Subject: 1,000 kVA transformers for our outdoor substations

Hello,

We supply small factories from fenced outdoor substations and need a sealed, oil-immersed distribution transformer, 400 units a year. It steps 10 kV down to 400 V, three-phase with neutral, 1,000 kVA at 50 Hz, group Dyn11. It runs unattended at full load, without fans or pumps, from -25 to +40 °C.

It will run beside our existing units, so impedance must be 4.5 % within 10 %. Losses may reach 1,300 W idle and 10,500 W at load. Top oil may rise 60 K and windings 65 K. It must withstand a 75 kV impulse and a 2 s short circuit at the low-voltage terminals. Bare 10 kV parts need 120 mm of air to earth and 240 mm of creepage.

Staff must be able to change the ratio by two steps of 2.5 % up or down, by hand, with the unit dead and the tank closed. The setting must not shift afterwards.

The bay allows 1,950 x 1,300 mm and 1,800 mm of height. Our crane lifts 3,200 kg, oil included. For repair, we want to lift the core and coils out without first undoing connections inside the tank.

Each tank must pass a 0.3 bar pressure test, and must release overpressure by itself below that. We need a visible oil level and a dry alarm contact (250 V, 1 A) for gas in the oil.

It must fit:
- plinth anchors M16, 724 mm apart lengthwise and 820 mm across
- 10 kV cable lugs with 13 mm holes, and the same for earth
- 400 V phase lugs with four 14.3 mm holes at 44.45 mm; neutral lugs with four 14 mm holes at 32 mm
- our G3/4 oil hose, for draining and sampling
- our thermometer: 11 mm stem, M27 x 2 nut

Regards,
Substation Purchasing

## Design

**Currents, heat and swelling oil**

At 1,000 kVA the low-voltage (LV) side carries 1,443 A and each delta-connected high-voltage (HV) coil 33.3 A. Three things shape the unit: about 10.7 kW must leave without fans, the oil must swell inside a sealed tank, and a short circuit of about 32 kA (1,443 A / 0.045) must not move the conductors.

**Iron and turns**

Nineteen LV turns give 231 / 19 = 12.15 V a turn, and 823 HV turns give a ratio of 43.32 against the ideal 43.30. A three-limb core in a 218 mm circle is stacked from seven packet widths, 342 cm² gross. At 97 % fill that is 1.65 T. A single square packet in the same circle has only 238 cm² and would need about 2.4 T, which the steel can't carry. The sheets are grain-oriented steel with mitred corners.

**Copper foil inside, copper strip outside**

The LV coil is copper foil, 516 x 1.1 mm: 1,443 / 568 = 2.5 A/mm². The HV coil outside it is 5.4 x 2.24 mm strip in ten layers, at 2.8 A/mm². Aluminium needs 1.6 times the section for the same resistance. That adds about 26 mm to each coil's radius and 156 mm to the length: 1,902 of the 1,950 mm. Its longer turns bring the load loss near 10,300 W, only 2 % under the limit. Copper keeps the margin.

Between the windings are 10 mm of space, with a paper barrier and an oil duct on each side of it. This gap also sets the impedance. Gap plus a third of both windings' depth is 30 mm, which gives about 4.6 %.

**A tank that cools and breathes**

Plain walls 900 mm high have about 3 m². Corrugating them into 64 hollow fins gives 31.6 m² of fin side. The 620 litres of oil swell by about 35 litres (0.0007 per K over 80 K), and the fins take this by bulging: 1.1 mm on average over their sides.

The alternative is rigid radiators with a gas cushion. To keep the pressure rise under 25 kPa it needs at least 175 litres of gas, even before the gas itself warms, or 257 mm more tank. With the same fittings on its cover the unit would then stand 1,864 mm high, over the 1,800 mm limit.

The fin sheet is 1.6 mm steel. I estimate that a side folds at 44 kPa, against 32 kPa at mid height when the relief valve lifts. Strength goes with thickness squared, so 1.2 mm would fold near 25 kPa. Flat bars inside the pan's lip carry the walls' push to the corners and to two ribs on each long side.

The relief valve sits on top of the oil gauge. Its sealing edge is 28 mm across, so the spring holds 25 kPa x 616 mm² = 15 N.

**Hanging the works from the cover**

If core and coils were bolted to the floor, every lead to the cover would have to come off before a repair lift. I hang them from the cover on four M16 rods instead, so that the cover, bushings, tap switch and coils come out together. Core and copper weigh about 1,465 kg, or 23 MPa in the rods; clamps, bars and insulation add a little to that. In service the weight stands on four rubber pads. The yoke clamps pass the tank's end stiffeners with 8 mm at each end, so ramps lead them in, with 4 mm to spare.

**Bringing out 1,443 A**

Copper bars 80 x 6 mm (3.0 A/mm²) are welded to the ends of the foil. A rail of densified wood clamps them against short-circuit forces. Solid bars up to the bushings would pass every building error and heat movement into the porcelain, so I use bought laminated copper connectors with slotted ends.

A steel cover that closes round a single phase would heat up. Stainless strips 8 mm wide therefore join the LV holes and break the ring.

**High-voltage terminals and tap selection**

Three porcelain bushings with three sheds each stand 358 mm apart. Their bare metal starts 235 mm above the cover. Three aluminium claws hold each one, so a porcelain can be changed.

Tapping links under oil would be simple, but changing them means opening the tank. A rotary switch through the cover does it from outside. In each phase a sprung copper ring bridges two neighbouring contacts out of six, which gives five positions 18° apart. Lifting the handle 7 mm frees its locking pin. The cap's roof is 1 mm above the seated handle, so the cap can't close fully while the handle is between taps.

**Processes for 400 a year**

Tank and cover parts are lasered, folded or sawn from S235 and welded, and the fins are folded on a corrugating machine. These need no tooling of their own, but they ask for flat blanks and plain bends. The switch base and rotor are moulded in bakelite: they need insulation and many repeated features, so moulds with draft are justified. Porcelains are fired, and the LV seal faces are ground afterwards because firing isn't accurate enough. Board and densified wood are sawn, routed or die-cut. Round fittings are turned. The gas relay, connectors, cable lugs, O-rings and fasteners are bought.

**Order of assembly**

Tank and cover are welded, pressure-tested and painted. The core is stacked without its top yoke, the coils go over the limbs, and the top yoke is laced in and clamped. After drying, the switch stands in a jig above the yoke while all 24 HV leads are laid sideways into slotted boards. That is why the slots are open. The cover with its bushings comes down over the switch's neck and the LV connectors are bolted. Everything is then lowered into the tank, the 38 cover bolts are tightened, and the unit is filled under vacuum.

**Check against the brief**

- **Size:** met, 1,746 x 1,176 x 1,607 mm in a bay of 1,950 x 1,300 x 1,800 mm.
- **Mass:** met by estimate. The budget is 2,630 kg filled, but heavy copper and thick fins may bring it to about 2,820 kg, of the crane's 3,200 kg. The lugs are sized for that: 6,900 N each, 7.7 MPa across the eye. But so stiff a load can hang on two of its four slings, which doubles this to 13,800 N and 15.4 MPa, and slanting slings add more. The eye bears that easily, but a plain 8 mm cover wouldn't. Each lug pulls 129 mm inside bolts that stand 648 mm apart, which bends the cover with 13,800 x 129 x 519 / 648 = 1,426 N m. Even a strip 400 mm wide (4,270 mm³) would reach 334 MPa, and S235 yields at 235. So a steel bar 40 x 16 mm runs across each end of the cover, from lug to lug and on past the bolts, and a short rib runs from each lug toward the end bolts. With 150 mm of cover the bar has 9,300 mm³ and stands at 153 MPa. The lugs part the bar just where it is bent most, so it must be welded to them through its full 16 mm: 5 mm fillets on its two sides would leave 4,420 mm³ and reach about 320 MPa. Slings that slant 30° from upright add 7,970 N x 63 mm = 502 N m; if the bar took all of it, it would reach 207 MPa. The 5 mm welds at the lug's foot then bear about 90 MPa. Slings mustn't slant further from upright than that, and a load test on two slings must prove welds and cover before release.
- **Ratio, group and taps:** met, Dyn11, with five positions that a pin locks; the top tap has 864 turns, +5.0 %.
- **Impedance:** about 4.6 %, to be tested.
- **Losses:** estimated 1,150 W idle and 9,540 W at load, to be tested.
- **Temperature rise:** to be tested. I expect just under 60 K in the oil and 63 K in the windings. The oil has almost no margin, and this is the design's main risk. The lowest tap loses about 270 W more and uses that margin up, so deeper fins, and their strength, must be worked out before release; the bay leaves 62 mm on each long side and 102 mm at each end.
- **Cold:** to be tested. Between 20 °C, when the tank is shut, and -25 °C the oil shrinks by about 20 litres (620 x 0.0007 x 45), and the fins must draw in.
- **Impulse and short circuit:** to be tested.
- **Air and creepage:** met, about 170 mm against 120 mm, and 320 mm against 240 mm.
- **Pressure:** to be tested. I prove each tank empty at 0.35 bar, which leaves a small permanent set in the fins. With oil in, the same pressure puts 42 kPa on the fins at mid height, close to their limit, which needs a finer sum before the first tank is built.
- **Overpressure release:** set for 0.25 bar, to be tested.
- **Repair lift:** met. The cover brings core, coils and leads out together.
- **Oil hose:** met, but the drain's bore lies 52 mm above the floor, so the last oil must be pumped out. The buyer has still to be asked whether that will do; if not, the tank needs a sump.
- **Anchors, lugs, thermometer, level and alarm:** met. The base has 20 mm holes 724 x 820 mm apart, and the 10 kV and earth studs are M12. The phase flags have four 14.3 mm holes at 44.45 mm, the neutral's four 14 mm at 32 mm. The pocket has a 12 mm bore and an M27 x 2 thread, the gauge a float marker, and the relay a 250 V, 1 A reed contact.
- **Volume:** not shown yet. There are moulds only where the shape needs them, but the hours for winding, drying and filling 400 a year are still to be reckoned.

design.py (build123d, millimetres) builds the pieces and their assembly, and ends with product, the parts list, where each made piece names the folder of its shop programs. Its other words: bodies: what moves as one, the first standing still; joins: how the copies of a body hold; joints: a tree, each at 0 in the pose drawn; after: joints that move first; holds_by: the pair that keeps a setting, or hand, or load; stops: copies that meet at the end of a range; followers: pushed along until they touch; springs: their two ends; order: each copy with the way it comes from, and how far; show: about six seconds of the product at work; comes_out: pulls right out; yearly: how many are made in a year; spec: the ratings, loads, sizes and flows of such a product; tools: tool points with their payload; harnesses: wires and cables with their ends, holds and runs, cut to length; fills: oil, gas, sand, potting or vacuum in a vessel, not drawn. Part 1 of 6:

FILE: design.py
"""Sealed oil-immersed distribution transformer, 1000 kVA, 10 kV to 400 V, Dyn11. The HV side faces -y."""
import math
from collections import namedtuple

from build123d import *


# ---- Rating
RATING, HV_VOLTS, LV_VOLTS, HERTZ = 1000000, 10000, 400, 50
LV_AMPS = RATING / LV_VOLTS / math.sqrt(3)
KILOS, OIL_LITRES, TANK_BAR = 2630, 620, 0.35
SLING_NEWTONS = 6900  # a quarter of the filled unit's weight
IDLE_WATTS, LOAD_WATTS = 1150, 9540  # at 75 C: 3600 in the foil, 5140 in the strip, 800 in leads and by stray flux
# 12.15 V a turn at 1.65 T; 2.5 A/mm2 in the foil and 2.8 in the strip; 4.6 % impedance; taps of 2.5 %, two each way
# The tank sheds about 226 W/K, so the top oil rises just under 60 K; with about 1000 W/m2 on their cooled faces the windings rise 63 K

# ---- Tank
TANK_L, TANK_W = 1190, 590
BASE_H, BASE_W, BASE_T, BASE_L = 100, 48, 6, 1000
BASE_X = 336  # back of each channel
BASE_HOLE, BASE_HOLE_X, BASE_HOLE_PITCH = 20, 26, 820  # it stands free; the holes take M16 bolts where a site wants rollers or anchors
GUSSET_TOP, GUSSET_FOOT, GUSSET_H, GUSSET_T, GUSSET_Y = 105, 40, 80, 8, 220
PAN_T, PAN_H, PAN_R = 6, 175, 8
PANEL_H, PANEL_T, PANEL_RIM, PANEL_LAP = 900, 1.6, 10, 10  # the panels lap over pan, collar and corner strips
FLOOR_Z, PANEL_Z = BASE_H + PAN_T, BASE_H + PAN_H - PANEL_LAP
LONG_STIFFENER_W, END_STIFFENER_W, STIFFENER_T = 40, 16, 10  # flat bars round the inside of the pan's lip
STIFFENER_Z = BASE_H + PAN_H - STIFFENER_T
LONG_STIFFENER_L, END_STIFFENER_L = TANK_L - 2 * PAN_T, TANK_W - 2 * (PAN_T + LONG_STIFFENER_W)
HAUNCH, KNEE_W, BEARER_H, CORNER_GUSSET, FRAME_T, FRAME_SNIPE, FRAME_TOE = 70, 100, 10, 110, 8, 15, 6  # framing inside the tank
RAMP_X, RAMP_Y, RAMP_W, RAMP_H, RAMP_TIP = 569, 135, 25, 70, 4  # lead-ins for the yoke clamps
FIN_PITCH, FIN_GAP = 50, 6
FIN_W = FIN_GAP + 2 * PANEL_T
LONG_FINS, LONG_DEPTH = 22, 285
END_FINS, END_DEPTH = 10, 270
CORNER_LEG, CORNER_END_LEG, CORNER_R, CORNER_T, CORNER_H = 45, 55, 12, 6, PANEL_H - 2 * PANEL_LAP
LONG_PANEL, END_PANEL = TANK_L - 2 * (CORNER_LEG - PANEL_LAP), TANK_W - 2 * (CORNER_END_LEG - PANEL_LAP)
FIN_ROD, FIN_ROD_OVER, FIN_ROD_IN = 8, 7, 3
FIN_ROD_Z = (PANEL_RIM + FIN_ROD_IN, PANEL_H - PANEL_RIM - FIN_ROD_IN)
COLLAR_Z, COLLAR_H, COLLAR_T = PANEL_Z + PANEL_H - PANEL_LAP, 67, 6
COLLAR_BAR, COLLAR_BAR_L = 10, 200
RIM_Z, RIM_T, RIM_W = COLLAR_Z + COLLAR_H, 8, 63
MOUTH_L, MOUTH_W = TANK_L - 2 * COLLAR_T, TANK_W - 2 * COLLAR_T
RIM_TOP, RIM_OUT = RIM_Z + RIM_T, RIM_W - COLLAR_T
STOP, STOP_GAP = 5, 10  # square bar that limits the gasket's squeeze
LONG_STOP_L, END_STOP_L = MOUTH_L - 2 * STOP_GAP, MOUTH_W - 2 * STOP_GAP
GASKET_T, GASKET_W = 6.4, 52
RIB_X, RIB_Z, RIB_W, RIB_T, RIB_TAPER, RIB_TOE, RIB_SCALLOP = 4 * FIN_PITCH, 190, 70, 8, 60, 6, 6
HOOK_X, HOOK_T, HOOK_H, HOOK_THROAT, HOOK_HORN = 562, 12, 46, 26, 14
EARTH_X, EARTH_Z, EARTH_BOSS, EARTH_BOSS_H, EARTH_L = 450, 170, 30, 10, 35
PLATE_L, PLATE_H, PLATE_T, PLATE_Z, PLATE_EDGE, BRACKET_T, RIVET_HOLE = 220, 150, 1, 1000, 10, 2, 4.3  # rating plate
LOCATOR_D, LOCATOR_H, LOCATOR_Y, LOCATOR_HOLE, LOCATOR_SINK = 20, 36, 195, 26, 36

# ---- Fits and flat seals
PIN_SWELL = 0.08  # a grooved pin's ridges stand this much over its seat, taken all round
RUN_OUT, RELIEF_PITCHES = 3, 1.5  # a thread ends this far before a shoulder; its groove is so many pitches under size
CENTRE_HOLE = 2.5  # depth of the cone for the tailstock
THIN_SEAL, SEAL, THICK_SEAL = 2, 3, 5
SQUEEZED = 0.8  # share of its thickness that a fitted seal keeps
FIBRE_T = 1  # cushion between metal and porcelain
HUG = 1  # a seal on a stem is cut this much under size

# ---- Drain and sampling valve, measured outward from the pan's end
DRAIN_Z, DRAIN_COLLAR, DRAIN_COLLAR_H = 168, 58, 8
DRAIN_SPIGOT, DRAIN_SPIGOT_L, DRAIN_BORE, DRAIN_SEAT, SEAT_EDGE, DRAIN_CHAMBER = 42, 40, 19, -36, 0.5, 34
DRAIN_THREAD, DRAIN_PITCH, DRAIN_THREAD_Z, DRAIN_NOSE, DRAIN_NOSE_END = 28, 1.5, -9, 36, 25
DRAIN_GLAND, DRAIN_GLAND_Z, DRAIN_MOUTH, DRAIN_LEAD_IN = 29, 5, 30, 1.5
JUMPER_D, JUMPER_T, JUMPER_STEM, JUMPER_PLAY, JUMPER_SCREW_L, JUMPER_TAP, JUMPER_DRILL = 26, 3, 7, 0.2, 6, 6.5, 8
TAP_WASHER_T, BUTTON_NECK, BUTTON_D, BUTTON_H = 4, 8, 11, 2
SPINDLE_BARREL, SPINDLE_FLOOR, SPINDLE_PORT, SPINDLE_PORT_Z, SPINDLE_PORTS, SPINDLE_THREAD_Z, SPINDLE_TURNS = 25, 4, 10, -20, 4, -12, 4
SPINDLE_SEAL_BORE, SPINDLE_SEAL_CORD, SPINDLE_SEAL_Z, SPINDLE_GROOVE, SPINDLE_GROOVE_W = 25, 2, 11.5, 25.8, 2.7
SPINDLE_PLAY, SPINDLE_SHOULDER, SPINDLE_NECK, SPINDLE_AF, SPINDLE_HEX_Z, SPINDLE_HEX_L = 0.1, 15, 23.8, 24, 28, 10
SPOUT_D, SPOUT_PITCH, SPOUT_END = 26.44, 25.4 / 14, 52  # G3/4, for a hose union with a swivel nut
SNAP_RING_D, SNAP_RING_W, SNAP_RING_T, SNAP_RING_GAP, SNAP_GROOVE_W = 31, 1.75, 1.2, 6, 1.3  # snap ring SB 30
JUMPER_Z = DRAIN_SEAT + TAP_WASHER_T * SQUEEZED
JUMPER_TOP = JUMPER_Z + JUMPER_T + SPINDLE_FLOOR + JUMPER_PLAY
SNAP_RING_Z, SPOUT_Z = SPINDLE_SHOULDER + DRAIN_PITCH * SPINDLE_TURNS, SPINDLE_HEX_Z + SPINDLE_HEX_L + RUN_OUT
DRAIN_CAP_D, DRAIN_CAP_L, DRAIN_CAP_RIM, DRAIN_CAP_RIM_H, DRAIN_CAP_END = 42, 48, 50, 8, 4
DRAIN_CAP_AF, DRAIN_CAP_HEX_L = 19, 12

# ---- Cover
COVER_L, COVER_W, COVER_T = 1314, 714, 8
COVER_Z = RIM_TOP + STOP
DECK = COVER_Z + COVER_T
BOLT_L, BOLT_W, BOLT_SPACES_X, BOLT_SPACES_Y, BOLT_HOLE = 1248, 648, 13, 6, 14
DRIP_L, DRIP_H, DRIP_T, DRIP_DROP = 1134, 20, 4, 2
BOND_AT, BOND_W, BOND_T, BOND_R, BOND_TOE = (BOLT_L / 2, 0), 50, 2, 2, 16  # earth link from cover to tank
LUG_X, LUG_Y, LUG_R, LUG_EYE, LUG_EYE_Z, LUG_T = 500, 195, 41, 26, 63, 16
LUG_PAD_L, LUG_PAD_W, LUG_PAD_T = 110, 50, 8
BEAM_X, BEAM_H, BEAM_REACH, LUG_RIB_REACH = 480, 40, 340, 606  # bars that stiffen the cover at the lugs; the beams pass between its bolts
POCKET_AT = (430, 0)  # thermometer pocket
POCKET_D, POCKET_BORE, POCKET_DEPTH, POCKET_COLLAR, POCKET_COLLAR_H, POCKET_THREAD, POCKET_H = 18, 12, 100, 32, 10, 27, 26
POCKET_FLOOR = 6 - POCKET_DEPTH
POCKET_CAP_AF, POCKET_CAP_H, POCKET_CAP_ROOM = 32, 24, 21

# ---- HV bushings 12 kV 250 A, heights above the cover
HV_PITCH, HV_Y, HV_HOLE = 358, -200, 74
HV_TRUNK, HV_BORE, HV_TAIL, HV_FLANGE, HV_FLANGE_TOP, HV_TOP = 70, 30, 63, 108, 32, 203
SHED_D, SHED_Z, SHED_PITCH, SHEDS, SHED_RIM, SHED_RISE = 126, 90, 45, 3, 8, 20
HV_CAP_D, HV_CAP_H = 62, 30
HV_STUD, HV_STUD_TOP, HV_STUD_END = 12, 279, -97
HV_SEAL_D, SEAL_RECESS = 30, 2
TAIL_KEY_W, TAIL_KEY_L, TAIL_KEY_T, TAIL_KEY_HOLE, TAIL_NOTCH_W, TAIL_NOTCH = 20, 50, 8, 12.1, 21, 6
TAIL_KEY_Z = TAIL_NOTCH - HV_TAIL - FIBRE_T - TAIL_KEY_T
CLAW_R, CLAW_ANGLES, CLAW_STUD_L = 70, (90, 210, 330), 50
HV_SEAT_T, HV_SEAT_R = 8, 24
CLAW_W, CLAW_H, CLAW_NOSE, CLAW_CHEEK, CLAW_HEEL, CLAW_LEG = 24, 45, 28, 14, 17, 8
BUSHING_SEAT = THICK_SEAL * SQUEEZED
HV_CAP_Z = HV_TOP - SEAL_RECESS + BUSHING_SEAT

# ---- LV bushings 1 kV 2000 A and neutral 1 kV 1250 A, heights above the cover, but STEM_END above the floor
LV_Y = 175
Bushing = namedtuple("Bushing", "stem pitch hole foot neck top cap_h nut_af nut_h boss boss_z boss_h root pad pad_t flag_top pad_hole pad_pitch pinch")
PHASE = Bushing(stem=42, pitch=3, hole=70, foot=104, neck=78, top=84, cap_h=14, nut_af=65, nut_h=21, boss=58, boss_z=126, boss_h=54,
                root=42, pad=90, pad_t=18, flag_top=295, pad_hole=14.3, pad_pitch=44.45, pinch=(14, 40))  # NEMA pad, four holes
NEUTRAL = Bushing(stem=30, pitch=2, hole=56, foot=86, neck=62, top=64, cap_h=12, nut_af=46, nut_h=15, boss=44, boss_z=97, boss_h=34,
                  root=36, pad=60, pad_t=22, flag_top=205, pad_hole=14, pad_pitch=32, pinch=(17,))  # holes of DIN 43675 flag EP
EAR_W, EAR_L, FLAG_SLIT, PINCH_OUT, PINCH_SPOT, PINCH_SEAT = 30, 26, 3, 12, 22, 13
FLAG_DRAFT, FLAG_STOCK, PAD_STEP, PAD_R = 1.5, 3, 2, 6
STEM_END, STEM_THREAD_L, STEM_RECESS_W, STEM_RECESS, STEM_THROAT, STEM_PLAY = 1145, 64, 9, 6, 8, 0.5
STEM_SEAL_W, STEM_SEAL_H, STEM_SEAL_BEVEL, CONE_W, CONE_GAP = 5.5, 10.5, 4.5, 7, 2.5

# ---- Core
LIMB_PITCH, WINDOW_H = 375, 570
LIMB_X = (-LIMB_PITCH, 0, LIMB_PITCH)
PHASE_X, NEUTRAL_X = tuple(x / 2 for x in LIMB_X), -LIMB_PITCH
PACKETS = ((205, 74), (190, 106), (170, 136), (150, 158), (120, 182), (100, 193), (85, 200))  # strip width, stack over that packet
CORE_W, CORE_STACK = PACKETS[0][0], PACKETS[-1][1]
FOOT_W, FOOT_L, FOOT_T, LINER_T = 80, 440, 15, 3
FLOOR_PAD, FLOOR_PAD_T, FLOOR_PAD_Y = 40, 10, 100
FOOT_Z = FLOOR_Z + FLOOR_PAD_T * SQUEEZED
STEP_BLOCK_T, STEP_R, STEPS = 30, 5, 4
YOKE_SPAN = WINDOW_H + CORE_W
CORE_Z = FOOT_Z + FOOT_T + LINER_T + CORE_W + WINDOW_H / 2  # middle of the windows
CLAMP_L, CLAMP_H, CLAMP_W, CLAMP_T = 1130, 160, 63, 8
CLAMP_RIB_X, CLAMP_RIB_W, CLAMP_RIB_T, CLAMP_RIB_SNIPE = 435, 50, 6, 10
CLAMP_Y = CORE_STACK / 2 + LINER_T
LOWER_Z = FOOT_Z + FOOT_T
UPPER_Z = 2 * CORE_Z - LOWER_Z - CLAMP_H
UPPER_TOP = UPPER_Z + CLAMP_H
FLANGE_Y = 138  # line of the holes in the clamps' flanges
CROSS_X, CROSS_PITCH, CROSS_L = 510, 70, 290
TIE_X, END_TIE_X, TIE_L, SLEEVE_D = LIMB_PITCH / 2, 545, 750, 24
YOKE_TIE_W, YOKE_TIE_T = 40, 8
HANGER_X, HANGER_L, HANGER_BOSS, HANGER_BOSS_H = 465, 160, 36, 25
STRAP_W, STRAP_T, STRAP_R, STRAP_TUCK = 24, 0.5, 1, 30
STRAP_Y, STRAP_STEP = PACKETS[3][1] / 2, PACKETS[4][0] / 2  # the step of the yoke that the strap enters
STRAP_REACH, STRAP_DROP = FLANGE_Y - STRAP_Y, UPPER_TOP - (CORE_Z + YOKE_SPAN / 2 + STRAP_STEP) + STRAP_TUCK
BAND_W, BAND_T, BAND_PITCH, BANDS = 25, 0.4, 120, 5
INLAY_W = 8  # non-magnetic strip between the LV holes

# ---- Coils, as radii
COIL_H = 526
COIL_Z = CORE_Z - COIL_H / 2
TUBE_R, LV_IN, LV_DUCT, LV_OUT, LV_MARGIN = 110.5, 112, 122, 139.5, 5
HV_IN, HV_DUCT, HV_OUT, HV_MARGIN = 149.5, 163.7, 182, 12
COIL_BULGE = 8  # over the LV lead bars the coil stands out by so much
LV_H, HV_H = COIL_H - 2 * LV_MARGIN, COIL_H - 2 * HV_MARGIN
LV_TURNS, LV_FOIL = 19, 1.1  # with 0.08 of paper a turn they build 22.4, in the 23.5 between the bars; 8 turns lie inside the duct
HV_TURNS, HV_TOP_TURNS, HV_STRIP = 823, 864, (5.4, 2.24)  # on the middle and on the highest tap
# A layer of 87 turns takes 88 widths of the 502: 488, or 495 with strip and enamel at their upper limits; board packing fills the rest
HV_LAYERS, LAYER_TURNS, ENAMEL = 10, 87, 0.15  # five layers with 0.48 of paper between them build 14.1 at most, in the 14.2 on each side of the duct
COIL_HAND = "clockwise"  # every LV and HV coil, seen from above and followed from its inner start
COIL_BAND_W, COIL_BAND_T, COIL_BANDS = 40, 0.6, 4
DUCT, DUCT_PLAY, STRIP_W, STRIPS, FLANK_STRIP, CROWN_STRIP = 4, 0.1, 8, 12, 15, 34
BARRIER_IN, BARRIER_OUT = LV_OUT + DUCT + DUCT_PLAY, HV_IN - DUCT - DUCT_PLAY
LV_LEAD_ROOM, HV_LEAD_ROOM = 100, 130  # the windings' own ducts stop short of their leads
WEDGE_W, WEDGE_T, SIDE_WEDGE_W, SIDE_WEDGE_T = 30, 9, 36, 6
RING_R, RING_T, RING_GAP, RING_GROOVE_W, RING_GROOVE = 196, 20, 84, 24, 8
BARRIER_W, BARRIER_T = 220, 4
BLOCK_X, BLOCK_W, BLOCK_L = 88, 50, 55
BLOCK_H = COIL_Z - RING_T - LOWER_Z - CLAMP_H

# ---- LV bars and lead cleats
BAR_W, BAR_T, BAR_R = 80, 6, 8
BAR_HOLE, BAR_HOLE_PITCH = 13.5, 40  # bar end 80
LINK_SLOT, BOW, NEUTRAL_BOW, BOW_R, BOW_DROP = 20, 16, 8, 15, 30
START_ROOT, START_KNEE, START_Y, START_TOP = LV_IN, 932, 216, 1108
FINISH_ROOT, FINISH_KNEE, FINISH_Y, FINISH_TOP = LV_OUT + COIL_BULGE - BAR_T, 910, 246, 1013
BAR_END_Z = START_TOP - BAR_W / 2
OUTER_BACK, MIDDLE_BACK, NEUTRAL_BACK = START_Y, START_Y + BAR_T, FINISH_Y + 2 * BAR_T  # the faces that the laminated connectors are bolted to
RAIL_BRACKET_X, RAIL_BRACKET_W, RAIL_BRACKET_L, RAIL_BRACKET_T = 110, 50, 90, 8
RAIL_H, RAIL_T, RAIL_BOLT_X, SPACER_L = 45, 25, 62, 160
RAIL_L, SPACER_T = 2 * LIMB_PITCH + SPACER_L, FINISH_Y - START_Y - 2 * BAR_T
RAIL_Y, RAIL_Z = START_Y - RAIL_T / 2, UPPER_Z + CLAMP_T + RAIL_BRACKET_T
RAIL_BOLT_Z, STAR_Z = RAIL_Z + RAIL_H / 2, FINISH_TOP - BAR_W
LINK_Z = 1176  # underside of the links at the stems
CLEAT_L, CLEAT_T, CLEAT_IN, CLEAT_OUT, CLEAT_FLARE, CLEAT_BOLT_X, CLEAT_NOTCH = 836, 15, 112, 270, 36, 400, 44
CLEAT_Z = (UPPER_Z + CLAMP_T, UPPER_TOP)
NOTCH_PLAY = 3
TAP_X, TAP_Y, TAP_PITCH = (-275, -130, 275), -220, 14  # each coil's row of tap leads at the upper cleat
LINE_Y, RETURN_Y, CROSSING_Z = -255, -195, 1058  # line and delta leads run in front of the tap leads, the long delta lead behind them
ROOT_X, LINE_X, DELTA_X, LEAD_OUT_HOLE = -21, 42, 77, 10  # from each limb: the middle of its taps, its inner start and its outer finish
HV_END_Z, LEAD_OUT_Z, LEAD_RISE = CORE_Z + HV_H / 2, 924, 14
DELTA_ROOT_Z = HV_END_Z - (HV_LAYERS * LAYER_TURNS - HV_TOP_TURNS + 0.5) * (HV_STRIP[0] + ENAMEL)  # the outer layer's last turn
LEAD_D, LEAD_BEND, LEAD_APPROACH, TAPES, TAPE_PITCH = 6.2, 17, 105, 4, 230
LEAD_SLOT, SLOT_R, BAY_W, BAY_Y, BAY_R = 7, 2, 96, TAP_Y - 8, 4  # every lead is laid into its slots from the side
HV_CLEAT_L, WING_Y, WING_CORNER, CLEAT_R = 1000, -180, 30, 5  # the cut corners pass the collar's gussets
KEEPER_T, KEEPER_BOLT_XS, KEEPER_BOLT_Y, KEEPER_BOLT_L = 10, (-478, -200, 200, 478), -238, 40
KEEPER_Z = (CLEAT_Z[0] - KEEPER_T, CLEAT_Z[1] + CLEAT_T)
TAG_W, TAG_L, TAG_T = 24, 22, 2
BRIDGE_X, BRIDGE_L, BRIDGE_H = 94, 320, 80
COMB_X, COMB_Y, COMB_L = TAP_X[::2], -CLEAT_IN - CLEAT_T, 100
DOWEL_D, DOWEL_L, DOWEL_DEPTH, DOWEL_PITCH, CLEAT_RELIEF = 6, 30, 18, 60, 10

# ---- Tap switch, heights above the cover
SWITCH_AT, SWITCH_NECK, SWITCH_NECK_TOP, SWITCH_BORE = (-130, -35), 36, 28, 16
SWITCH_SHOULDER, SWITCH_ROOF, SWITCH_SKIRT, SWITCH_WALL = 60, -17, 84, 5
SWITCH_VENT, SWITCH_VENT_Z = 4, -22
SWITCH_SEAT, SWITCH_SPIGOT = -COVER_T - SEAL * SQUEEZED, 30
KEY_W, KEY_Y, KEYWAY_W, KEYWAY_FLOOR, KEYWAY_END = 5.6, 15, 6.2, 13, -7
DISC_D, DISC_TOP, DISC_T = 140, -65, 8
DISC_Z = DISC_TOP - DISC_T
TAPS, TAP_STEP, SECTORS = 5, 18, (150, 270, 30)
TAP_SWING = TAP_STEP * (TAPS - 1) / 2
CONTACT_R, CONTACT_D, CONTACT_L, CONTACT_STUD_L, CONTACT_HOLE = 58, 12, 16, 24, 6.1
CONTACT_ANGLES = [sector + TAP_STEP * (k - TAPS / 2) for sector in SECTORS for k in range(TAPS + 1)]
ROLLER_D, ROLLER_BORE, ROLLER_H = 36, 32, 10
ROLLER_REACH = (ROLLER_D + CONTACT_D) / 2
ROLLER_R = CONTACT_R * math.cos(math.radians(TAP_STEP / 2)) - math.sqrt(ROLLER_REACH ** 2 - (CONTACT_R * math.sin(math.radians(TAP_STEP / 2))) ** 2)
ROLLER_RIDE = ROLLER_R - (CONTACT_R - ROLLER_REACH)
ROTOR_D, ROTOR_BORE, ROTOR_PLATE, ROTOR_PLATE_T, ROTOR_DECK, ROTOR_WEB = 26, 16, 96, 5, -85, 5
ROTOR_TOP = SWITCH_ROOF - 0.3
SOCKET_IN, SOCKET_OUT, SOCKET_W, SOCKET_H = 22, 36, 10, 11
CHEEK_L, CHEEK_T, CHEEK_PLAY = 10, 4, 0.4
PUSH_D, PUSH_L, PUSH_HEAD, PUSH_HEAD_H, PUSH_DOME = 4.5, 25, 9, 3, 6
PUSH_R, PUSH_Z = ROLLER_R + ROLLER_BORE / 2 - PUSH_HEAD_H, ROTOR_DECK + ROLLER_H / 2
CONTACT_SPRING_D, CONTACT_SPRING_WIRE, CONTACT_NEWTONS = 7, 1, 28  # leaving a tap takes about 2 N m in oil and 2.6 dry
SHAFT_END, SHAFT_FLAT, FLAT_PLAY, SHAFT_PLAY, SHAFT_FOOT_L, SHAFT_COLLAR, SHAFT_COLLAR_H = 14, 5, 0.05, 0.1, 14, 22, 3
SHAFT_TAP, SHAFT_DRILL = 17, 21  # depths of the M6 in each end
O_RING_BORE, O_RING_CORD, O_RING_GROOVE, O_RING_Z = 12, 2.5, 3.2, (2, 16)
LEAD_IN_R, LEAD_IN_L = 0.7, 2  # where the O-rings pass
SWITCH_NUT_AF, SWITCH_NUT_H = 55, 18  # put on with thread lock
CAP_SEAT_BORE, CAP_SEAT_H, SWITCH_CAP_Z, SWITCH_CAP_THREAD = 80, 20, 8, 90
INDEX_D, INDEX_Z, INDEX_H, INDEX_R, INDEX_PIN, INDEX_PIN_L, STOP_PIN, STOP_PIN_L = 66, 19, 11, 26, 5, 16, 6, 30
INDEX_BORE, INDEX_HOLE, INDEX_SCREW_L, INDEX_PIN_GRIP = SWITCH_SPIGOT, 5.1, 16, 10
HANDLE_Z = SWITCH_NECK_TOP + SHAFT_COLLAR_H
HANDLE_T, HANDLE_LIFT, HANDLE_HUB, HANDLE_NOSE_W, HANDLE_L = 29, 7, 26, 12, 84
HANDLE_LIP, HANDLE_LIP_T, HANDLE_BLEND = 36, 4, 9
HANDLE_FLOOR, HANDLE_WELL, HANDLE_SPRING_D, HANDLE_SPRING_WIRE = 20, 19, 17.5, 1.2
SHAFT_TOP = HANDLE_Z + HANDLE_T + HANDLE_LIFT
STOP_ANGLE = TAP_SWING + math.degrees(math.asin((HANDLE_NOSE_W + STOP_PIN) / 2 / INDEX_R))
SWITCH_CAP_D, SWITCH_CAP_END, SWITCH_CAP_BORE, SWITCH_CAP_THROAT = 96, 4, 87, 17
SWITCH_CAP_ROOM = HANDLE_Z + HANDLE_T + 1 - SWITCH_CAP_Z
SWITCH_CAP_H = SWITCH_CAP_ROOM + SWITCH_CAP_END
SWITCH_CAP_RIM, SWITCH_CAP_RIM_H, SWITCH_CAP_AF, SWITCH_CAP_HEX_H, SWITCH_CAP_WELL = 104, 8, 36, 17, 25
CAP_RECESS_D, CAP_RECESS = 99, 2
TICK_W, TICK_DEPTH, TICK_FROM = 1, 0.3, 30

# ---- Oil gauge with the relief valve on top, heights above the cover
GAUGE_AT, GAUGE_D, GAUGE_BORE, GAUGE_TOP = (540, 0), 52, 36, 319
GAUGE_SOCKET, GAUGE_SOCKET_H, GAUGE_SEAT, GAUGE_THREAD = 62, 25, 6, 48
GAUGE_FOOT = GAUGE_SEAT + SEAL * SQUEEZED
GLASS_D, GLASS_H, GLASS_SEAT = 42, 75, 224
GLASS_Z = GLASS_SEAT + SEAL * SQUEEZED
SIGHT_W, SIGHT_H, SIGHT_R, SIGHT_Z = 30, 60, 7, 264
GAUGE_AF, GAUGE_FLAT_Z, GAUGE_FLAT_H = 46, 55, 32
GUIDE_D, GUIDE_T, GUIDE_PORT, GUIDE_PORT_R = 38, 2, 10, 12
FLOAT_D, FLOAT_H, FLOAT_ROD, FLOAT_GRIP, FLOAT_TRAVEL, MARKER_D, MARKER_H = 28, 70, 4, 18, 45, 24, 24
FLOAT_SEAT = FLOAT_ROD + 0.1
RELIEF_FOOT = GLASS_Z + GLASS_H + SEAL * SQUEEZED
GLASS_BORE, GUIDE_SEAT, GAUGE_SHOULDER, GAUGE_THROAT = GLASS_D + 1, GUIDE_D + 0.3, GAUGE_SOCKET_H + 2 * RUN_OUT, RELIEF_FOOT - RUN_OUT - 2
RELIEF_COLLAR, RELIEF_COLLAR_Z, RELIEF_COLLAR_TOP = 60, GAUGE_TOP, 330
RELIEF_THREAD, RELIEF_BORE, RELIEF_SEAT, RELIEF_ROOM, RELIEF_NECK, RELIEF_TOP = 45, 25, 332, 42, 50, 360
VENT_D, VENT_Z, VENTS = 10, 339, 6
POPPET_D, POPPET_T, POPPET_STEM, POPPET_STEM_L, POPPET_LIFT = 34, 3, 6, 14, 6
LIP_D, LIP_W, LIP_H, LIP_BITE = 28, 0.5, 1.5, 0.25  # the disc's sealing edge
POPPET_Z = RELIEF_SEAT + THIN_SEAL - LIP_BITE + LIP_H
RELIEF_SPRING_D, RELIEF_SPRING_WIRE, RELIEF_MPA = 17, 1.2, 0.025
HOOD_D, HOOD_Z, HOOD_TOP, HOOD_WALL, HOOD_THREAD_Z = 64, 334, 364, 3, 349
STEM_GUIDE_D, STEM_GUIDE_T, STEM_GUIDE_BOSS = 45, 2, 12
RELIEF_SPRING_TOP = RELIEF_TOP - STEM_GUIDE_T

# ---- Gas relay DN25, heights above the cover
RELAY_AT = (-540, 0)
RELAY_PIPE, RELAY_PIPE_BORE, RELAY_PIPE_H = 34, 26, 42
RELAY_FLANGE, RELAY_FLANGE_T, RELAY_PCD, RELAY_FOOT_T, RELAY_NECK = 100, 10, 75, 16, 50
RELAY_Z = RELAY_PIPE_H + RELAY_FLANGE_T + SEAL * SQUEEZED
RELAY_D, RELAY_BORE, RELAY_BOTTOM, RELAY_FLOOR = 112, 100, 78, 84
RELAY_LID, RELAY_JOINT, RELAY_LID_T, RELAY_SCREW_R, RELAY_SCREWS = 140, 163, 7, 62, 5
RELAY_ROOF = RELAY_JOINT + THIN_SEAL * SQUEEZED
RELAY_TOP = RELAY_ROOF + RELAY_LID_T
RELAY_EYE, RELAY_EYE_Z, RELAY_FACE, RELAY_GLASS, RELAY_GLASS_T = 54, 118, 62, 60, 4
BEZEL_D, BEZEL_T, BEZEL_SCREW_R, BEZEL_RECESS = 75, 4, 33.5, RELAY_GLASS_T + THIN_SEAL * SQUEEZED
BOX_X, BOX_BACK, BOX_W, BOX_H, BOX_L, BOX_WALL = -32, 71, 74, 48, 120, 4
BOX_Z = RELAY_TOP + BOX_H / 2 - BOX_WALL
BOX_COVER_W, BOX_COVER_H, BOX_COVER_T, BOX_COVER_R, BOX_FLANGE_T = 86, 54, 4, 5, 9
COVER_SCREW_DEPTH = 7  # M4 in the bezel and the box cover
GLAND_D, GLAND_AF, GLAND_HEX_H, GLAND_L, GLAND_THREAD_L, GLAND_BORE = 20, 22, 5, 24, 6, 10
COCK_AT, COCK_D, COCK_AF, COCK_HEX_H, COCK_H = (20, -16), 10, 17, 8, 42
COCK_BORE, COCK_NOSE, COCK_NOSE_H, COCK_PITCH = 3, 7, 7, 1
COCK_CAP_D, COCK_CAP_SKIRT, COCK_CAP_END, COCK_VENT, COCK_VENT_Z = 14, 19, 6, 2, -4
RELAY_PIVOT, RELAY_ARM, RELAY_FLOAT_D, RELAY_FLOAT_L, RELAY_SWING = (32, 0, 132), 46, 30, 44, 25
RELAY_ARM_W, RELAY_FORK, RELAY_MAGNET_R = 6, 14.4, 18
REED, REED_AT = (30, 6, 10), (23, RELAY_FORK / 2 + 3, 120)
POST_AT, POST_PLATE, POST_PITCH, POST_D, POST_Z, POST_L = (-24, 18), 30, 14, 4, 152, 36

# ---- Standard parts, by thread
AF = {6: 10, 10: 16, 12: 18, 16: 24}
HEAD_H = {10: 6.4, 12: 7.5}
CAP_HEAD = {4: 7, 6: 10}
NUT_H = {6: 5.2, 10: 8.4, 12: 10.8, 16: 14.8}
WASHER = {4: (4.3, 9), 6: (6.6, 22), 10: (10.5, 20), 12: (13, 24), 16: (17, 30)}
WASHER_T = {4: 0.8, 6: 2, 10: 2, 12: 2.5, 16: 3}
CLEAR = {4: 4.5, 6: 6.6, 10: 11, 12: 13.5, 16: 17.5}
LOCK_NUT_H, LOCK_NUT_Z, STIFF_NUT_H, HV_LOCK_NUT_H = 8, WASHER_T[16] + NUT_H[16], 9, 6
SpringWasher = namedtuple("SpringWasher", "outside bore t")
WAVE, SPLIT, CONICAL = SpringWasher(12, 6.4, 0.5), SpringWasher(21.1, 12.2, 2.5), SpringWasher(29, 13, 3)  # DIN 137 M6, DIN 127 M12 and DIN 6796 M12, pressed flat
SMALL_SPLIT, STEM_SPRING, NEUTRAL_SPRING = SpringWasher(11.8, 6.1, 1.6), SpringWasher(80, 43, 4), SpringWasher(60, 31, 3)  # DIN 127 M6, and conical ones for the stems
PALM_W, PALM_T, PALM_HOLE, BARREL_D, BARREL_BORE, BARREL_Z, BARREL_FROM, BARREL_TO = 11, 1.1, 6.4, 6.7, 4.5, 3.5, 9, 17  # cable lug DIN 46234 6-10

UP = (Align.CENTER, Align.CENTER, Align.MIN)
DOWN = (Align.CENTER, Align.CENTER, Align.MAX)
SIDES = (-1, 1)
TO_FRONT, TO_REAR, TO_LEFT, TO_RIGHT = Rot(90, 0, 0), Rot(-90, 0, 0), Rot(0, -90, 0), Rot(0, 90, 0)
BOLT_XS = [BOLT_L * (k / BOLT_SPACES_X - 0.5) for k in range(BOLT_SPACES_X + 1)]
BOLT_YS = [BOLT_W * (k / BOLT_SPACES_Y - 0.5) for k in range(1, BOLT_SPACES_Y)]
COVER_BOLTS = [(x, s * BOLT_W / 2) for s in SIDES for x in BOLT_XS] + [(s * BOLT_L / 2, y) for s in SIDES for y in BOLT_YS]
HV_X = (-HV_PITCH, 0, HV_PITCH)
TAP_LEAD_X = [x + TAP_PITCH * (k - TAPS / 2) for x in TAP_X for k in range(TAPS + 1)]
DOWELS = [(x + s * DOWEL_PITCH / 2, COMB_Y) for x in COMB_X for s in SIDES] + [(BRIDGE_X, s * FLANGE_Y) for s in SIDES]
TAP_ROOTS = [(x, -math.sqrt((HV_DUCT + DUCT / 2) ** 2 - x ** 2)) for x in (ROOT_X + TAP_PITCH * (k - TAPS / 2) for k in range(TAPS + 1))]
LINE_ROOT = LINE_X, -math.sqrt((HV_IN + DUCT) ** 2 - LINE_X ** 2)
LEAD_OUTS = [*TAP_ROOTS, LINE_ROOT]
LOWER_LINE_XS, UPPER_LINE_XS = [limb + x for limb in LIMB_X for x in (LINE_X, DELTA_X)], [x + s * TAP_PITCH / 2 for x in HV_X for s in SIDES]
BAR_ENDS = [*zip(PHASE_X, (OUTER_BACK, MIDDLE_BACK, OUTER_BACK)), (NEUTRAL_X, NEUTRAL_BACK)]
LINK_NOTCHES, LINK_NOTCH_W = [(x, y - NOTCH_PLAY) for x, y in BAR_ENDS], BAR_W + 2 * NOTCH_PLAY
TIE_XS, CLEAT_XS, HANGER_XS = (-END_TIE_X, -TIE_X, TIE_X, END_TIE_X), (-CLEAT_BOLT_X, CLEAT_BOLT_X), (-HANGER_X, HANGER_X)
TOP_BOLT_XS = (-TIE_X, 0, TIE_X)  # the yoke ties, and the earth strap between them
RAIL_BOLT_XS = [x + s * RAIL_BOLT_X for x in LIMB_X for s in SIDES]
LOWER_CLAMP_HOLES = {12: LIMB_X}, {16: TIE_XS}
UPPER_CLAMP_HOLES = {16: TIE_XS, 10: CLEAT_XS}, {16: HANGER_XS, 10: CLEAT_XS + TOP_BOLT_XS}


def polar(r, angle):
    return r * math.cos(math.radians(angle)), r * math.sin(math.radians(angle))


TAP_APPROACHES = [(SWITCH_AT[0] + x, SWITCH_AT[1] + y) for x, y in (polar(LEAD_APPROACH, a) for a in CONTACT_ANGLES)]
TAP_LEAD_Z = DECK + DISC_TOP + NUT_H[6] + BARREL_Z
DIAGONALS = (45, 135, 225, 315)
RELAY_BOLTS, BEZEL_SCREWS = ([polar(r, a) for a in DIAGONALS] for r in (RELAY_PCD / 2, BEZEL_SCREW_R))
LID_SCREWS = [polar(RELAY_SCREW_R, 360 * k / RELAY_SCREWS) for k in range(RELAY_SCREWS)]
BOX_SCREWS = [(sx * (BOX_COVER_W / 2 - BOX_COVER_R), sy * (BOX_COVER_H / 2 - BOX_COVER_R)) for sx in SIDES for sy in SIDES]
EYE_FACE, BOX_FACE = Pos(0, -RELAY_FACE, RELAY_EYE_Z) * TO_FRONT, Pos(BOX_X, BOX_BACK, BOX_Z) * TO_REAR


def outline(points, plane=Plane.XY):
    """A closed sketch through (u, v) points; a third number rounds that corner."""
    with BuildSketch(plane) as s:
        Polygon(*[p[:2] for p in points], align=None)
        for u, v, radius in (p for p in points if len(p) == 3):
            fillet(s.vertices().sort_by_distance((u, v, 0))[0], radius)
    return s.sketch


def half_section(points):
    """The (radius, z) outline of a round piece."""
    return outline(points, Plane.XZ)


def thread_relief(d, pitch, z):
    """The section of the groove that an outside thread runs out into, from z upward."""
    floor = (d - RELIEF_PITCHES * pitch) / 2
    return half_section([(floor, z), (d / 2, z), (d / 2, z + RUN_OUT), (floor, z + RUN_OUT)])


def channel_section(height, width, wall, plane):
    return outline([(0, 0), (width, 0), (width, wall), (wall, wall), (wall, height - wall), (width, height - wall), (width, height), (0, height)], plane)


def ring(outside, bore, height):
    with BuildPart() as p:
        with BuildSketch():
            Circle(outside / 2)
            Circle(bore / 2, mode=Mode.SUBTRACT)
        extrude(amount=height)
    return p.part


def bar(length, width, height):
    with BuildPart() as p:
        with BuildSketch():
            Rectangle(length, width)
        extrude(amount=height)
    return p.part


def rod(d, length, edge=0, align=UP):
    with BuildPart() as p:
        Cylinder(d / 2, length, align=align)
        if edge:
            chamfer(p.edges().filter_by(GeomType.CIRCLE), edge)
    return p.part


def hexagon(af, height, z=0):
    """A hexagon with turned-off corners."""
    corner = af / math.sqrt(3) + 0.01
    edge = min(0.06 * af, height / 4)
    with BuildPart() as p:
        with BuildSketch(Plane.XY.offset(z)):
            RegularPolygon(af / 2, 6, major_radius=False)
        extrude(amount=height)
        revolve(half_section([(0, z), (af / 2 - 0.1, z), (corner, z + edge), (corner, z + height - edge), (af / 2 - 0.1, z + height), (0, z + height)]),
                Axis.Z, mode=Mode.INTERSECT)
    return p.part


# ================================================================ Tank

def make_long_stiffener():
    """Carries the fin panel's push on the pan's lip to the ribs and corners."""
    return bar(LONG_STIFFENER_L, LONG_STIFFENER_W, STIFFENER_T)


def make_end_stiffener():
    """Narrow where the yoke clamps pass it, and haunched onto the long stiffeners."""
    half, waist = END_STIFFENER_L / 2, -END_STIFFENER_W
    end = [(0, half), (waist - HAUNCH, half), (waist - HAUNCH, half - FRAME_TOE), (waist, half - HAUNCH, HAUNCH / 2)]
    with BuildPart() as p:
        extrude(outline([*end, *[(x, -y, *radius) for x, y, *radius in end[::-1]]]), STIFFENER_T, dir=(0, 0, 1))
    return p.part


def make_guide_ramp():
    """Leads a yoke clamp's end past the stiffener, from anywhere that the tank's mouth lets it in."""
    with BuildPart() as p:
        extrude(outline([(0, 0), (RAMP_W, 0), (RAMP_W, RAMP_H), (RAMP_W - RAMP_TIP, RAMP_H), (0, FRAME_TOE)]), FRAME_T, dir=(0, 0, 1))
    return p.part


def make_floor_frame():
    """Backs a pair of wall ribs: its knees carry their thrust into the floor, and its low middle passes under the yoke clamps."""
    wall, top = TANK_W / 2 - PAN_T, STIFFENER_Z - FLOOR_Z
    knee = [(wall - FRAME_SNIPE, 0), (wall, FRAME_SNIPE), (wall, top - FRAME_TOE), (wall - FRAME_TOE, top), (wall - LONG_STIFFENER_W, top),
            (wall - KNEE_W, BEARER_H, FRAME_SNIPE)]
    with BuildPart() as p:
        extrude(outline([*knee, *[(-y, *rest) for y, *rest in knee[::-1]]]), FRAME_T, dir=(0, 0, 1))
    return p.part


def make_corner_gusset():
    """Keeps the collar's corner square against the oil's pressure."""
    with BuildPart() as p:
        extrude(outline([(-FRAME_SNIPE, 0), (-CORNER_GUSSET, 0), (-CORNER_GUSSET, -FRAME_TOE),
                         (-FRAME_TOE, -CORNER_GUSSET), (0, -CORNER_GUSSET), (0, -FRAME_SNIPE)]), FRAME_T, dir=(0, 0, 1))
    return p.part


def make_base_channel():
    with BuildPart() as p:
        extrude(channel_section(BASE_H, BASE_W, BASE_T, Plane.XZ), BASE_L / 2, both=True)
        with Locations([(BASE_HOLE_X, s * BASE_HOLE_PITCH / 2) for s in SIDES]):
            Hole(BASE_HOLE / 2)
    return p.part


def make_base_gusset():
    with BuildPart() as p:
        extrude(outline([(0, 0), (-GUSSET_TOP, 0), (-GUSSET_FOOT, -GUSSET_H), (0, -GUSSET_H)]), GUSSET_T, dir=(0, 0, 1))
    return p.part


def make_pan():
    """Floor and long sides, folded from one plate."""
    out, inner = TANK_W / 2, TANK_W / 2 - PAN_T
    with BuildPart() as p:
        extrude(outline([(-out, PAN_H), (-out, 0, PAN_R + PAN_T), (out, 0, PAN_R + PAN_T), (out, PAN_H),
                         (inner, PAN_H), (inner, PAN_T, PAN_R), (-inner, PAN_T, PAN_R), (-inner, PAN_H)], Plane.YZ), TANK_L / 2, both=True)
    return p.part


def make_pan_end():
    half, height = TANK_W / 2 - PAN_T, PAN_H - PAN_T
    with BuildPart() as p:
        extrude(outline([(-half, 0, PAN_R), (half, 0, PAN_R), (half, height), (-half, height)]), PAN_T, dir=(0, 0, 1))
    return p.part


def make_drain_end():
    with BuildPart() as p:
        add(make_pan_end())
        with Locations((0, DRAIN_Z - FLOOR_Z)):
            Hole(DRAIN_SPIGOT / 2 + 0.15)
    return p.part


def fin_panel(length, count, depth):
    """A corrugated wall with hollow fins toward +y."""
    with BuildPart() as p:
        Box(length, PANEL_T, PANEL_H, align=Align.MIN)
        for skin, mode in ((0, Mode.ADD), (PANEL_T, Mode.SUBTRACT)):
            with BuildSketch(Plane.XY.offset(PANEL_RIM + skin)):
                with Locations((length / 2, 0)), GridLocations(FIN_PITCH, 0, count, 1):
                    Rectangle(FIN_W - 2 * skin, depth - skin, align=(Align.CENTER, Align.MIN))
            extrude(amount=PANEL_H - 2 * (PANEL_RIM + skin), mode=mode)
    return p.part


def make_long_fin_panel():
    return fin_panel(LONG_PANEL, LONG_FINS, LONG_DEPTH)


def make_end_fin_panel():
    return fin_panel(END_PANEL, END_FINS, END_DEPTH)


def make_corner_strip():
    """Backs the panels' upright seams and carries the lift from the hooks to the pan."""
    with BuildPart() as p:
        extrude(outline([(0, 0, CORNER_R), (-CORNER_LEG, 0), (-CORNER_LEG, -CORNER_T), (-CORNER_T, -CORNER_T, CORNER_R - CORNER_T),
                         (-CORNER_T, -CORNER_END_LEG), (0, -CORNER_END_LEG)]), CORNER_H / 2, both=True)
    return p.part


def fin_rod_length(count):
    return (count - 1) * FIN_PITCH + 2 * FIN_ROD_OVER


def make_long_fin_rod():
    return rod(FIN_ROD, fin_rod_length(LONG_FINS))


def make_end_fin_rod():
    return rod(FIN_ROD, fin_rod_length(END_FINS))


def make_collar_half():
    x, y, xi, yi, inner_r = TANK_L / 2, TANK_W / 2, MOUTH_L / 2, MOUTH_W / 2, CORNER_R - COLLAR_T
    with BuildPart() as p:
        extrude(outline([(x, 0), (x, y, CORNER_R), (-x, y, CORNER_R), (-x, 0), (-xi, 0), (-xi, yi, inner_r), (xi, yi, inner_r), (xi, 0)]),
                COLLAR_H, dir=(0, 0, 1))
    return p.part


def make_collar_bar():
    """Spreads a wall rib's thrust along the collar's lower edge."""
    return bar(COLLAR_BAR_L, COLLAR_BAR, COLLAR_BAR)


def make_long_rim_bar():
    with BuildPart() as p:
        Box(MOUTH_L + 2 * RIM_W, RIM_W, RIM_T, align=UP)
        with Locations([(x, (BOLT_W - MOUTH_W - RIM_W) / 2) for x in BOLT_XS]):
            Hole(BOLT_HOLE / 2)
    return p.part


def make_end_rim_bar():
    with BuildPart() as p:
        Box(RIM_W, MOUTH_W, RIM_T, align=UP)
        with Locations([((BOLT_L - MOUTH_L - RIM_W) / 2, y) for y in BOLT_YS]):
            Hole(BOLT_HOLE / 2)
    return p.part


def make_long_stop_bar():
    """The stop bars end short of the rim's corner welds."""
    return bar(LONG_STOP_L, STOP, STOP)


def make_end_stop_bar():
    return bar(STOP, END_STOP_L, STOP)


def make_wall_rib():
    """Stands between two fins and ties the rim to the pan; it is let in over the panel and scalloped over its seams."""
    top, low = RIM_Z - RIB_Z, PANEL_Z - RIB_Z
    with BuildPart() as p:
        with BuildSketch():
            add(outline([(0, 0), (RIB_TOE, 0), (RIB_W, RIB_TAPER), (RIB_W, top - RIB_TAPER), (RIM_OUT, top), (0, top)]))
            with Locations((0, low)):
                Rectangle(PANEL_T, PANEL_H, align=Align.MIN, mode=Mode.SUBTRACT)
            with Locations((0, low), (0, low + PANEL_H)):
                Circle(RIB_SCALLOP, mode=Mode.SUBTRACT)
        extrude(amount=RIB_T)
    return p.part


def make_tank_hook():
    """Takes a lashing, or a rope sling with a guard over the rim's edge. The cover's lugs give slings a free way up."""
    with BuildPart() as p:
        extrude(outline([(0, 0), (0, -HOOK_H), (HOOK_HORN, -HOOK_H, 4), (HOOK_HORN, -HOOK_THROAT, 12), (RIM_OUT - HOOK_HORN, -HOOK_THROAT, 12),
                         (RIM_OUT - HOOK_HORN, -HOOK_H, 4), (RIM_OUT, -HOOK_H, 4), (RIM_OUT, 0)]), HOOK_T, dir=(0, 0, 1))
    return p.part


def make_locator_pin():
    with BuildPart() as p:
        Cylinder(LOCATOR_D / 2, LOCATOR_H, align=UP)
        chamfer(p.edges().sort_by(Axis.Z)[-1], LOCATOR_D * 0.3)
    return p.part


def make_earth_stud():
    with BuildPart() as p:
        Cylinder(EARTH_BOSS / 2, EARTH_BOSS_H, align=UP)
        Cylinder(12 / 2, EARTH_BOSS_H + EARTH_L, align=UP)  # stud M12
        chamfer(p.edges().sort_by(Axis.Z)[-1], 1)
    return p.part


def riveted_plate(margin, thickness):
    with BuildPart() as p:
        with BuildSketch():
            RectangleRounded(PLATE_L + 2 * margin, PLATE_H + 2 * margin, 4)
            with GridLocations(PLATE_L - 2 * PLATE_EDGE, PLATE_H - 2 * PLATE_EDGE, 2, 2):
                Circle(RIVET_HOLE / 2, mode=Mode.SUBTRACT)
        extrude(amount=thickness)
    return p.part


def make_plate_bracket():
    return riveted_plate(2 * PLATE_EDGE, BRACKET_T)


def make_rating_plate():
    return riveted_plate(0, PLATE_T)


def make_cover_gasket():
    length, width = TANK_L + 2 * (RIM_OUT - 1), TANK_W + 2 * (RIM_OUT - 1)
    with BuildPart() as p:
        with BuildSketch():
            RectangleRounded(length, width, 4)
            RectangleRounded(length - 2 * GASKET_W, width - 2 * GASKET_W, 4, mode=Mode.SUBTRACT)
            with Locations(COVER_BOLTS):
                Circle(BOLT_HOLE / 2, mode=Mode.SUBTRACT)
        extrude(amount=GASKET_T)
    return p.part

# ================================================================ Drain and sampling valve

def make_drain_socket():
    """From the tank outward: the seat, a chamber round the disc, the spindle's thread, the O-ring's bore and the snap ring's groove."""
    bore, chamber, screw, gland, mouth = (d / 2 for d in (DRAIN_BORE, DRAIN_CHAMBER, DRAIN_THREAD, DRAIN_GLAND, DRAIN_MOUTH))
    groove = Pos(0, 0, SNAP_RING_Z) * rod(SNAP_RING_D, SNAP_GROOVE_W)
    with BuildPart() as p:
        revolve(half_section([(bore, -DRAIN_SPIGOT_L), (DRAIN_SPIGOT / 2, -DRAIN_SPIGOT_L), (DRAIN_SPIGOT / 2, 0), (DRAIN_COLLAR / 2, 0),
                              (DRAIN_COLLAR / 2, DRAIN_COLLAR_H, 1), (DRAIN_NOSE / 2, DRAIN_COLLAR_H), (DRAIN_NOSE / 2, DRAIN_NOSE_END),
                              (mouth, DRAIN_NOSE_END), (mouth, SNAP_RING_Z), (gland, SNAP_RING_Z - DRAIN_LEAD_IN), (gland, DRAIN_GLAND_Z), (screw, DRAIN_GLAND_Z),
                              (screw, DRAIN_THREAD_Z), (chamber, DRAIN_THREAD_Z), (chamber, DRAIN_SEAT), (bore + SEAT_EDGE, DRAIN_SEAT), (bore, DRAIN_SEAT - SEAT_EDGE)]), Axis.Z)
        chamfer(p.edges().filter_by(GeomType.CIRCLE).group_by(Axis.Z)[-1].sort_by(SortBy.RADIUS)[-1], 1)
        revolve(thread_relief(DRAIN_NOSE, DRAIN_PITCH, DRAIN_COLLAR_H), Axis.Z, mode=Mode.SUBTRACT)
        add(groove, mode=Mode.SUBTRACT)
    return p.part


def make_drain_seat():
    """A tap washer: it is pushed over the disc's button, and comes out with the spindle to be renewed."""
    return ring(JUMPER_D, BUTTON_NECK - HUG / 2, TAP_WASHER_T)


def make_drain_disc():
    """It swivels in the spindle, so that its washer doesn't turn on the seat. Its screw goes in with thread lock."""
    button, neck, back = JUMPER_Z - TAP_WASHER_T, BUTTON_NECK / 2, JUMPER_Z + JUMPER_T
    with BuildPart() as p:
        revolve(half_section([(0, button - BUTTON_H), (neck, button - BUTTON_H), (BUTTON_D / 2, button - 0.5), (BUTTON_D / 2, button), (neck, button), (neck, JUMPER_Z),
                              (JUMPER_D / 2, JUMPER_Z), (JUMPER_D / 2, back), (JUMPER_STEM / 2, back), (JUMPER_STEM / 2, JUMPER_TOP), (0, JUMPER_TOP)]), Axis.Z)
        with Locations((0, 0, JUMPER_TOP)):
            Hole(4 / 2, JUMPER_TAP)
            Hole(3.3 / 2, JUMPER_DRILL)
    return p.part


def spindle_body():
    bore, barrel, screw, piston, neck = (d / 2 for d in (DRAIN_BORE, SPINDLE_BARREL, DRAIN_THREAD, DRAIN_GLAND - SPINDLE_PLAY, SPINDLE_NECK))
    tip, spout, hex_top = JUMPER_Z + JUMPER_T, SPOUT_D / 2, SPINDLE_HEX_Z + SPINDLE_HEX_L
    groove = Pos(0, 0, SPINDLE_SEAL_Z - SPINDLE_GROOVE_W / 2) * ring(DRAIN_GLAND, SPINDLE_GROOVE, SPINDLE_GROOVE_W)
    with BuildPart() as p:
        revolve(half_section([(0, tip), (barrel, tip, 1), (barrel, SPINDLE_THREAD_Z), (screw, SPINDLE_THREAD_Z + screw - barrel), (screw, DRAIN_GLAND_Z + RUN_OUT),
                              (piston, DRAIN_GLAND_Z + RUN_OUT), (piston, SPINDLE_SHOULDER), (neck, SPINDLE_SHOULDER), (neck, SPINDLE_HEX_Z),
                              (spout, SPINDLE_HEX_Z), (spout, hex_top), (neck, hex_top), (neck, SPOUT_Z), (spout, SPOUT_Z), (spout, SPOUT_END - 1),
                              (spout - 1, SPOUT_END), (bore, SPOUT_END), (bore, tip + SPINDLE_FLOOR), (0, tip + SPINDLE_FLOOR)]), Axis.Z)
        revolve(thread_relief(DRAIN_THREAD, DRAIN_PITCH, DRAIN_GLAND_Z), Axis.Z, mode=Mode.SUBTRACT)
        add(groove, mode=Mode.SUBTRACT)
        Hole((JUMPER_STEM + JUMPER_PLAY) / 2)
    return p.part


def make_drain_spindle():
    """Only the washer stops it, so it can be tightened further. Backed off, it takes the oil in by four ports and out by its bore."""
    body = spindle_body()
    with BuildPart() as p:
        add(body)
        with BuildSketch(Plane.XY.offset(SPINDLE_HEX_Z)):
            Circle(SPOUT_D)
            RegularPolygon(SPINDLE_AF / 2, 6, major_radius=False, mode=Mode.SUBTRACT)
        extrude(amount=SPINDLE_HEX_L, mode=Mode.SUBTRACT)
        with Locations((0, 0, SPINDLE_PORT_Z)), PolarLocations(SPINDLE_BARREL / 2, SPINDLE_PORTS):
            Cylinder(SPINDLE_PORT / 2, SPINDLE_PORT, rotation=(0, 90, 0), mode=Mode.SUBTRACT)
    return p.part


def make_spindle_ring():
    """Stops the opened spindle. It is picked out from the front, and the spindle then unscrews with its disc."""
    with BuildPart() as p:
        add(ring(SNAP_RING_D, SNAP_RING_D - 2 * SNAP_RING_W, SNAP_RING_T))
        Box(SNAP_RING_D, SNAP_RING_GAP, SNAP_RING_T, align=(Align.MIN, Align.CENTER, Align.MIN), mode=Mode.SUBTRACT)
    return p.part


def make_drain_cap():
    room = DRAIN_CAP_L - DRAIN_CAP_END
    with BuildPart() as p:
        revolve(half_section([(DRAIN_NOSE / 2, 0), (DRAIN_CAP_RIM / 2, 0), (DRAIN_CAP_RIM / 2, DRAIN_CAP_RIM_H, 2), (DRAIN_CAP_D / 2, DRAIN_CAP_RIM_H),
                              (DRAIN_CAP_D / 2, DRAIN_CAP_L, 4), (0, DRAIN_CAP_L), (0, room), (DRAIN_NOSE / 2, room)]), Axis.Z)
        add(hexagon(DRAIN_CAP_AF, DRAIN_CAP_HEX_L + 2, DRAIN_CAP_L - 2))
    return p.part


def make_drain_cap_seal():
    """It is stretched over the thread, and stays in the groove behind it."""
    return ring(DRAIN_CAP_RIM - 2, DRAIN_NOSE - DRAIN_PITCH * RELIEF_PITCHES, THIN_SEAL)
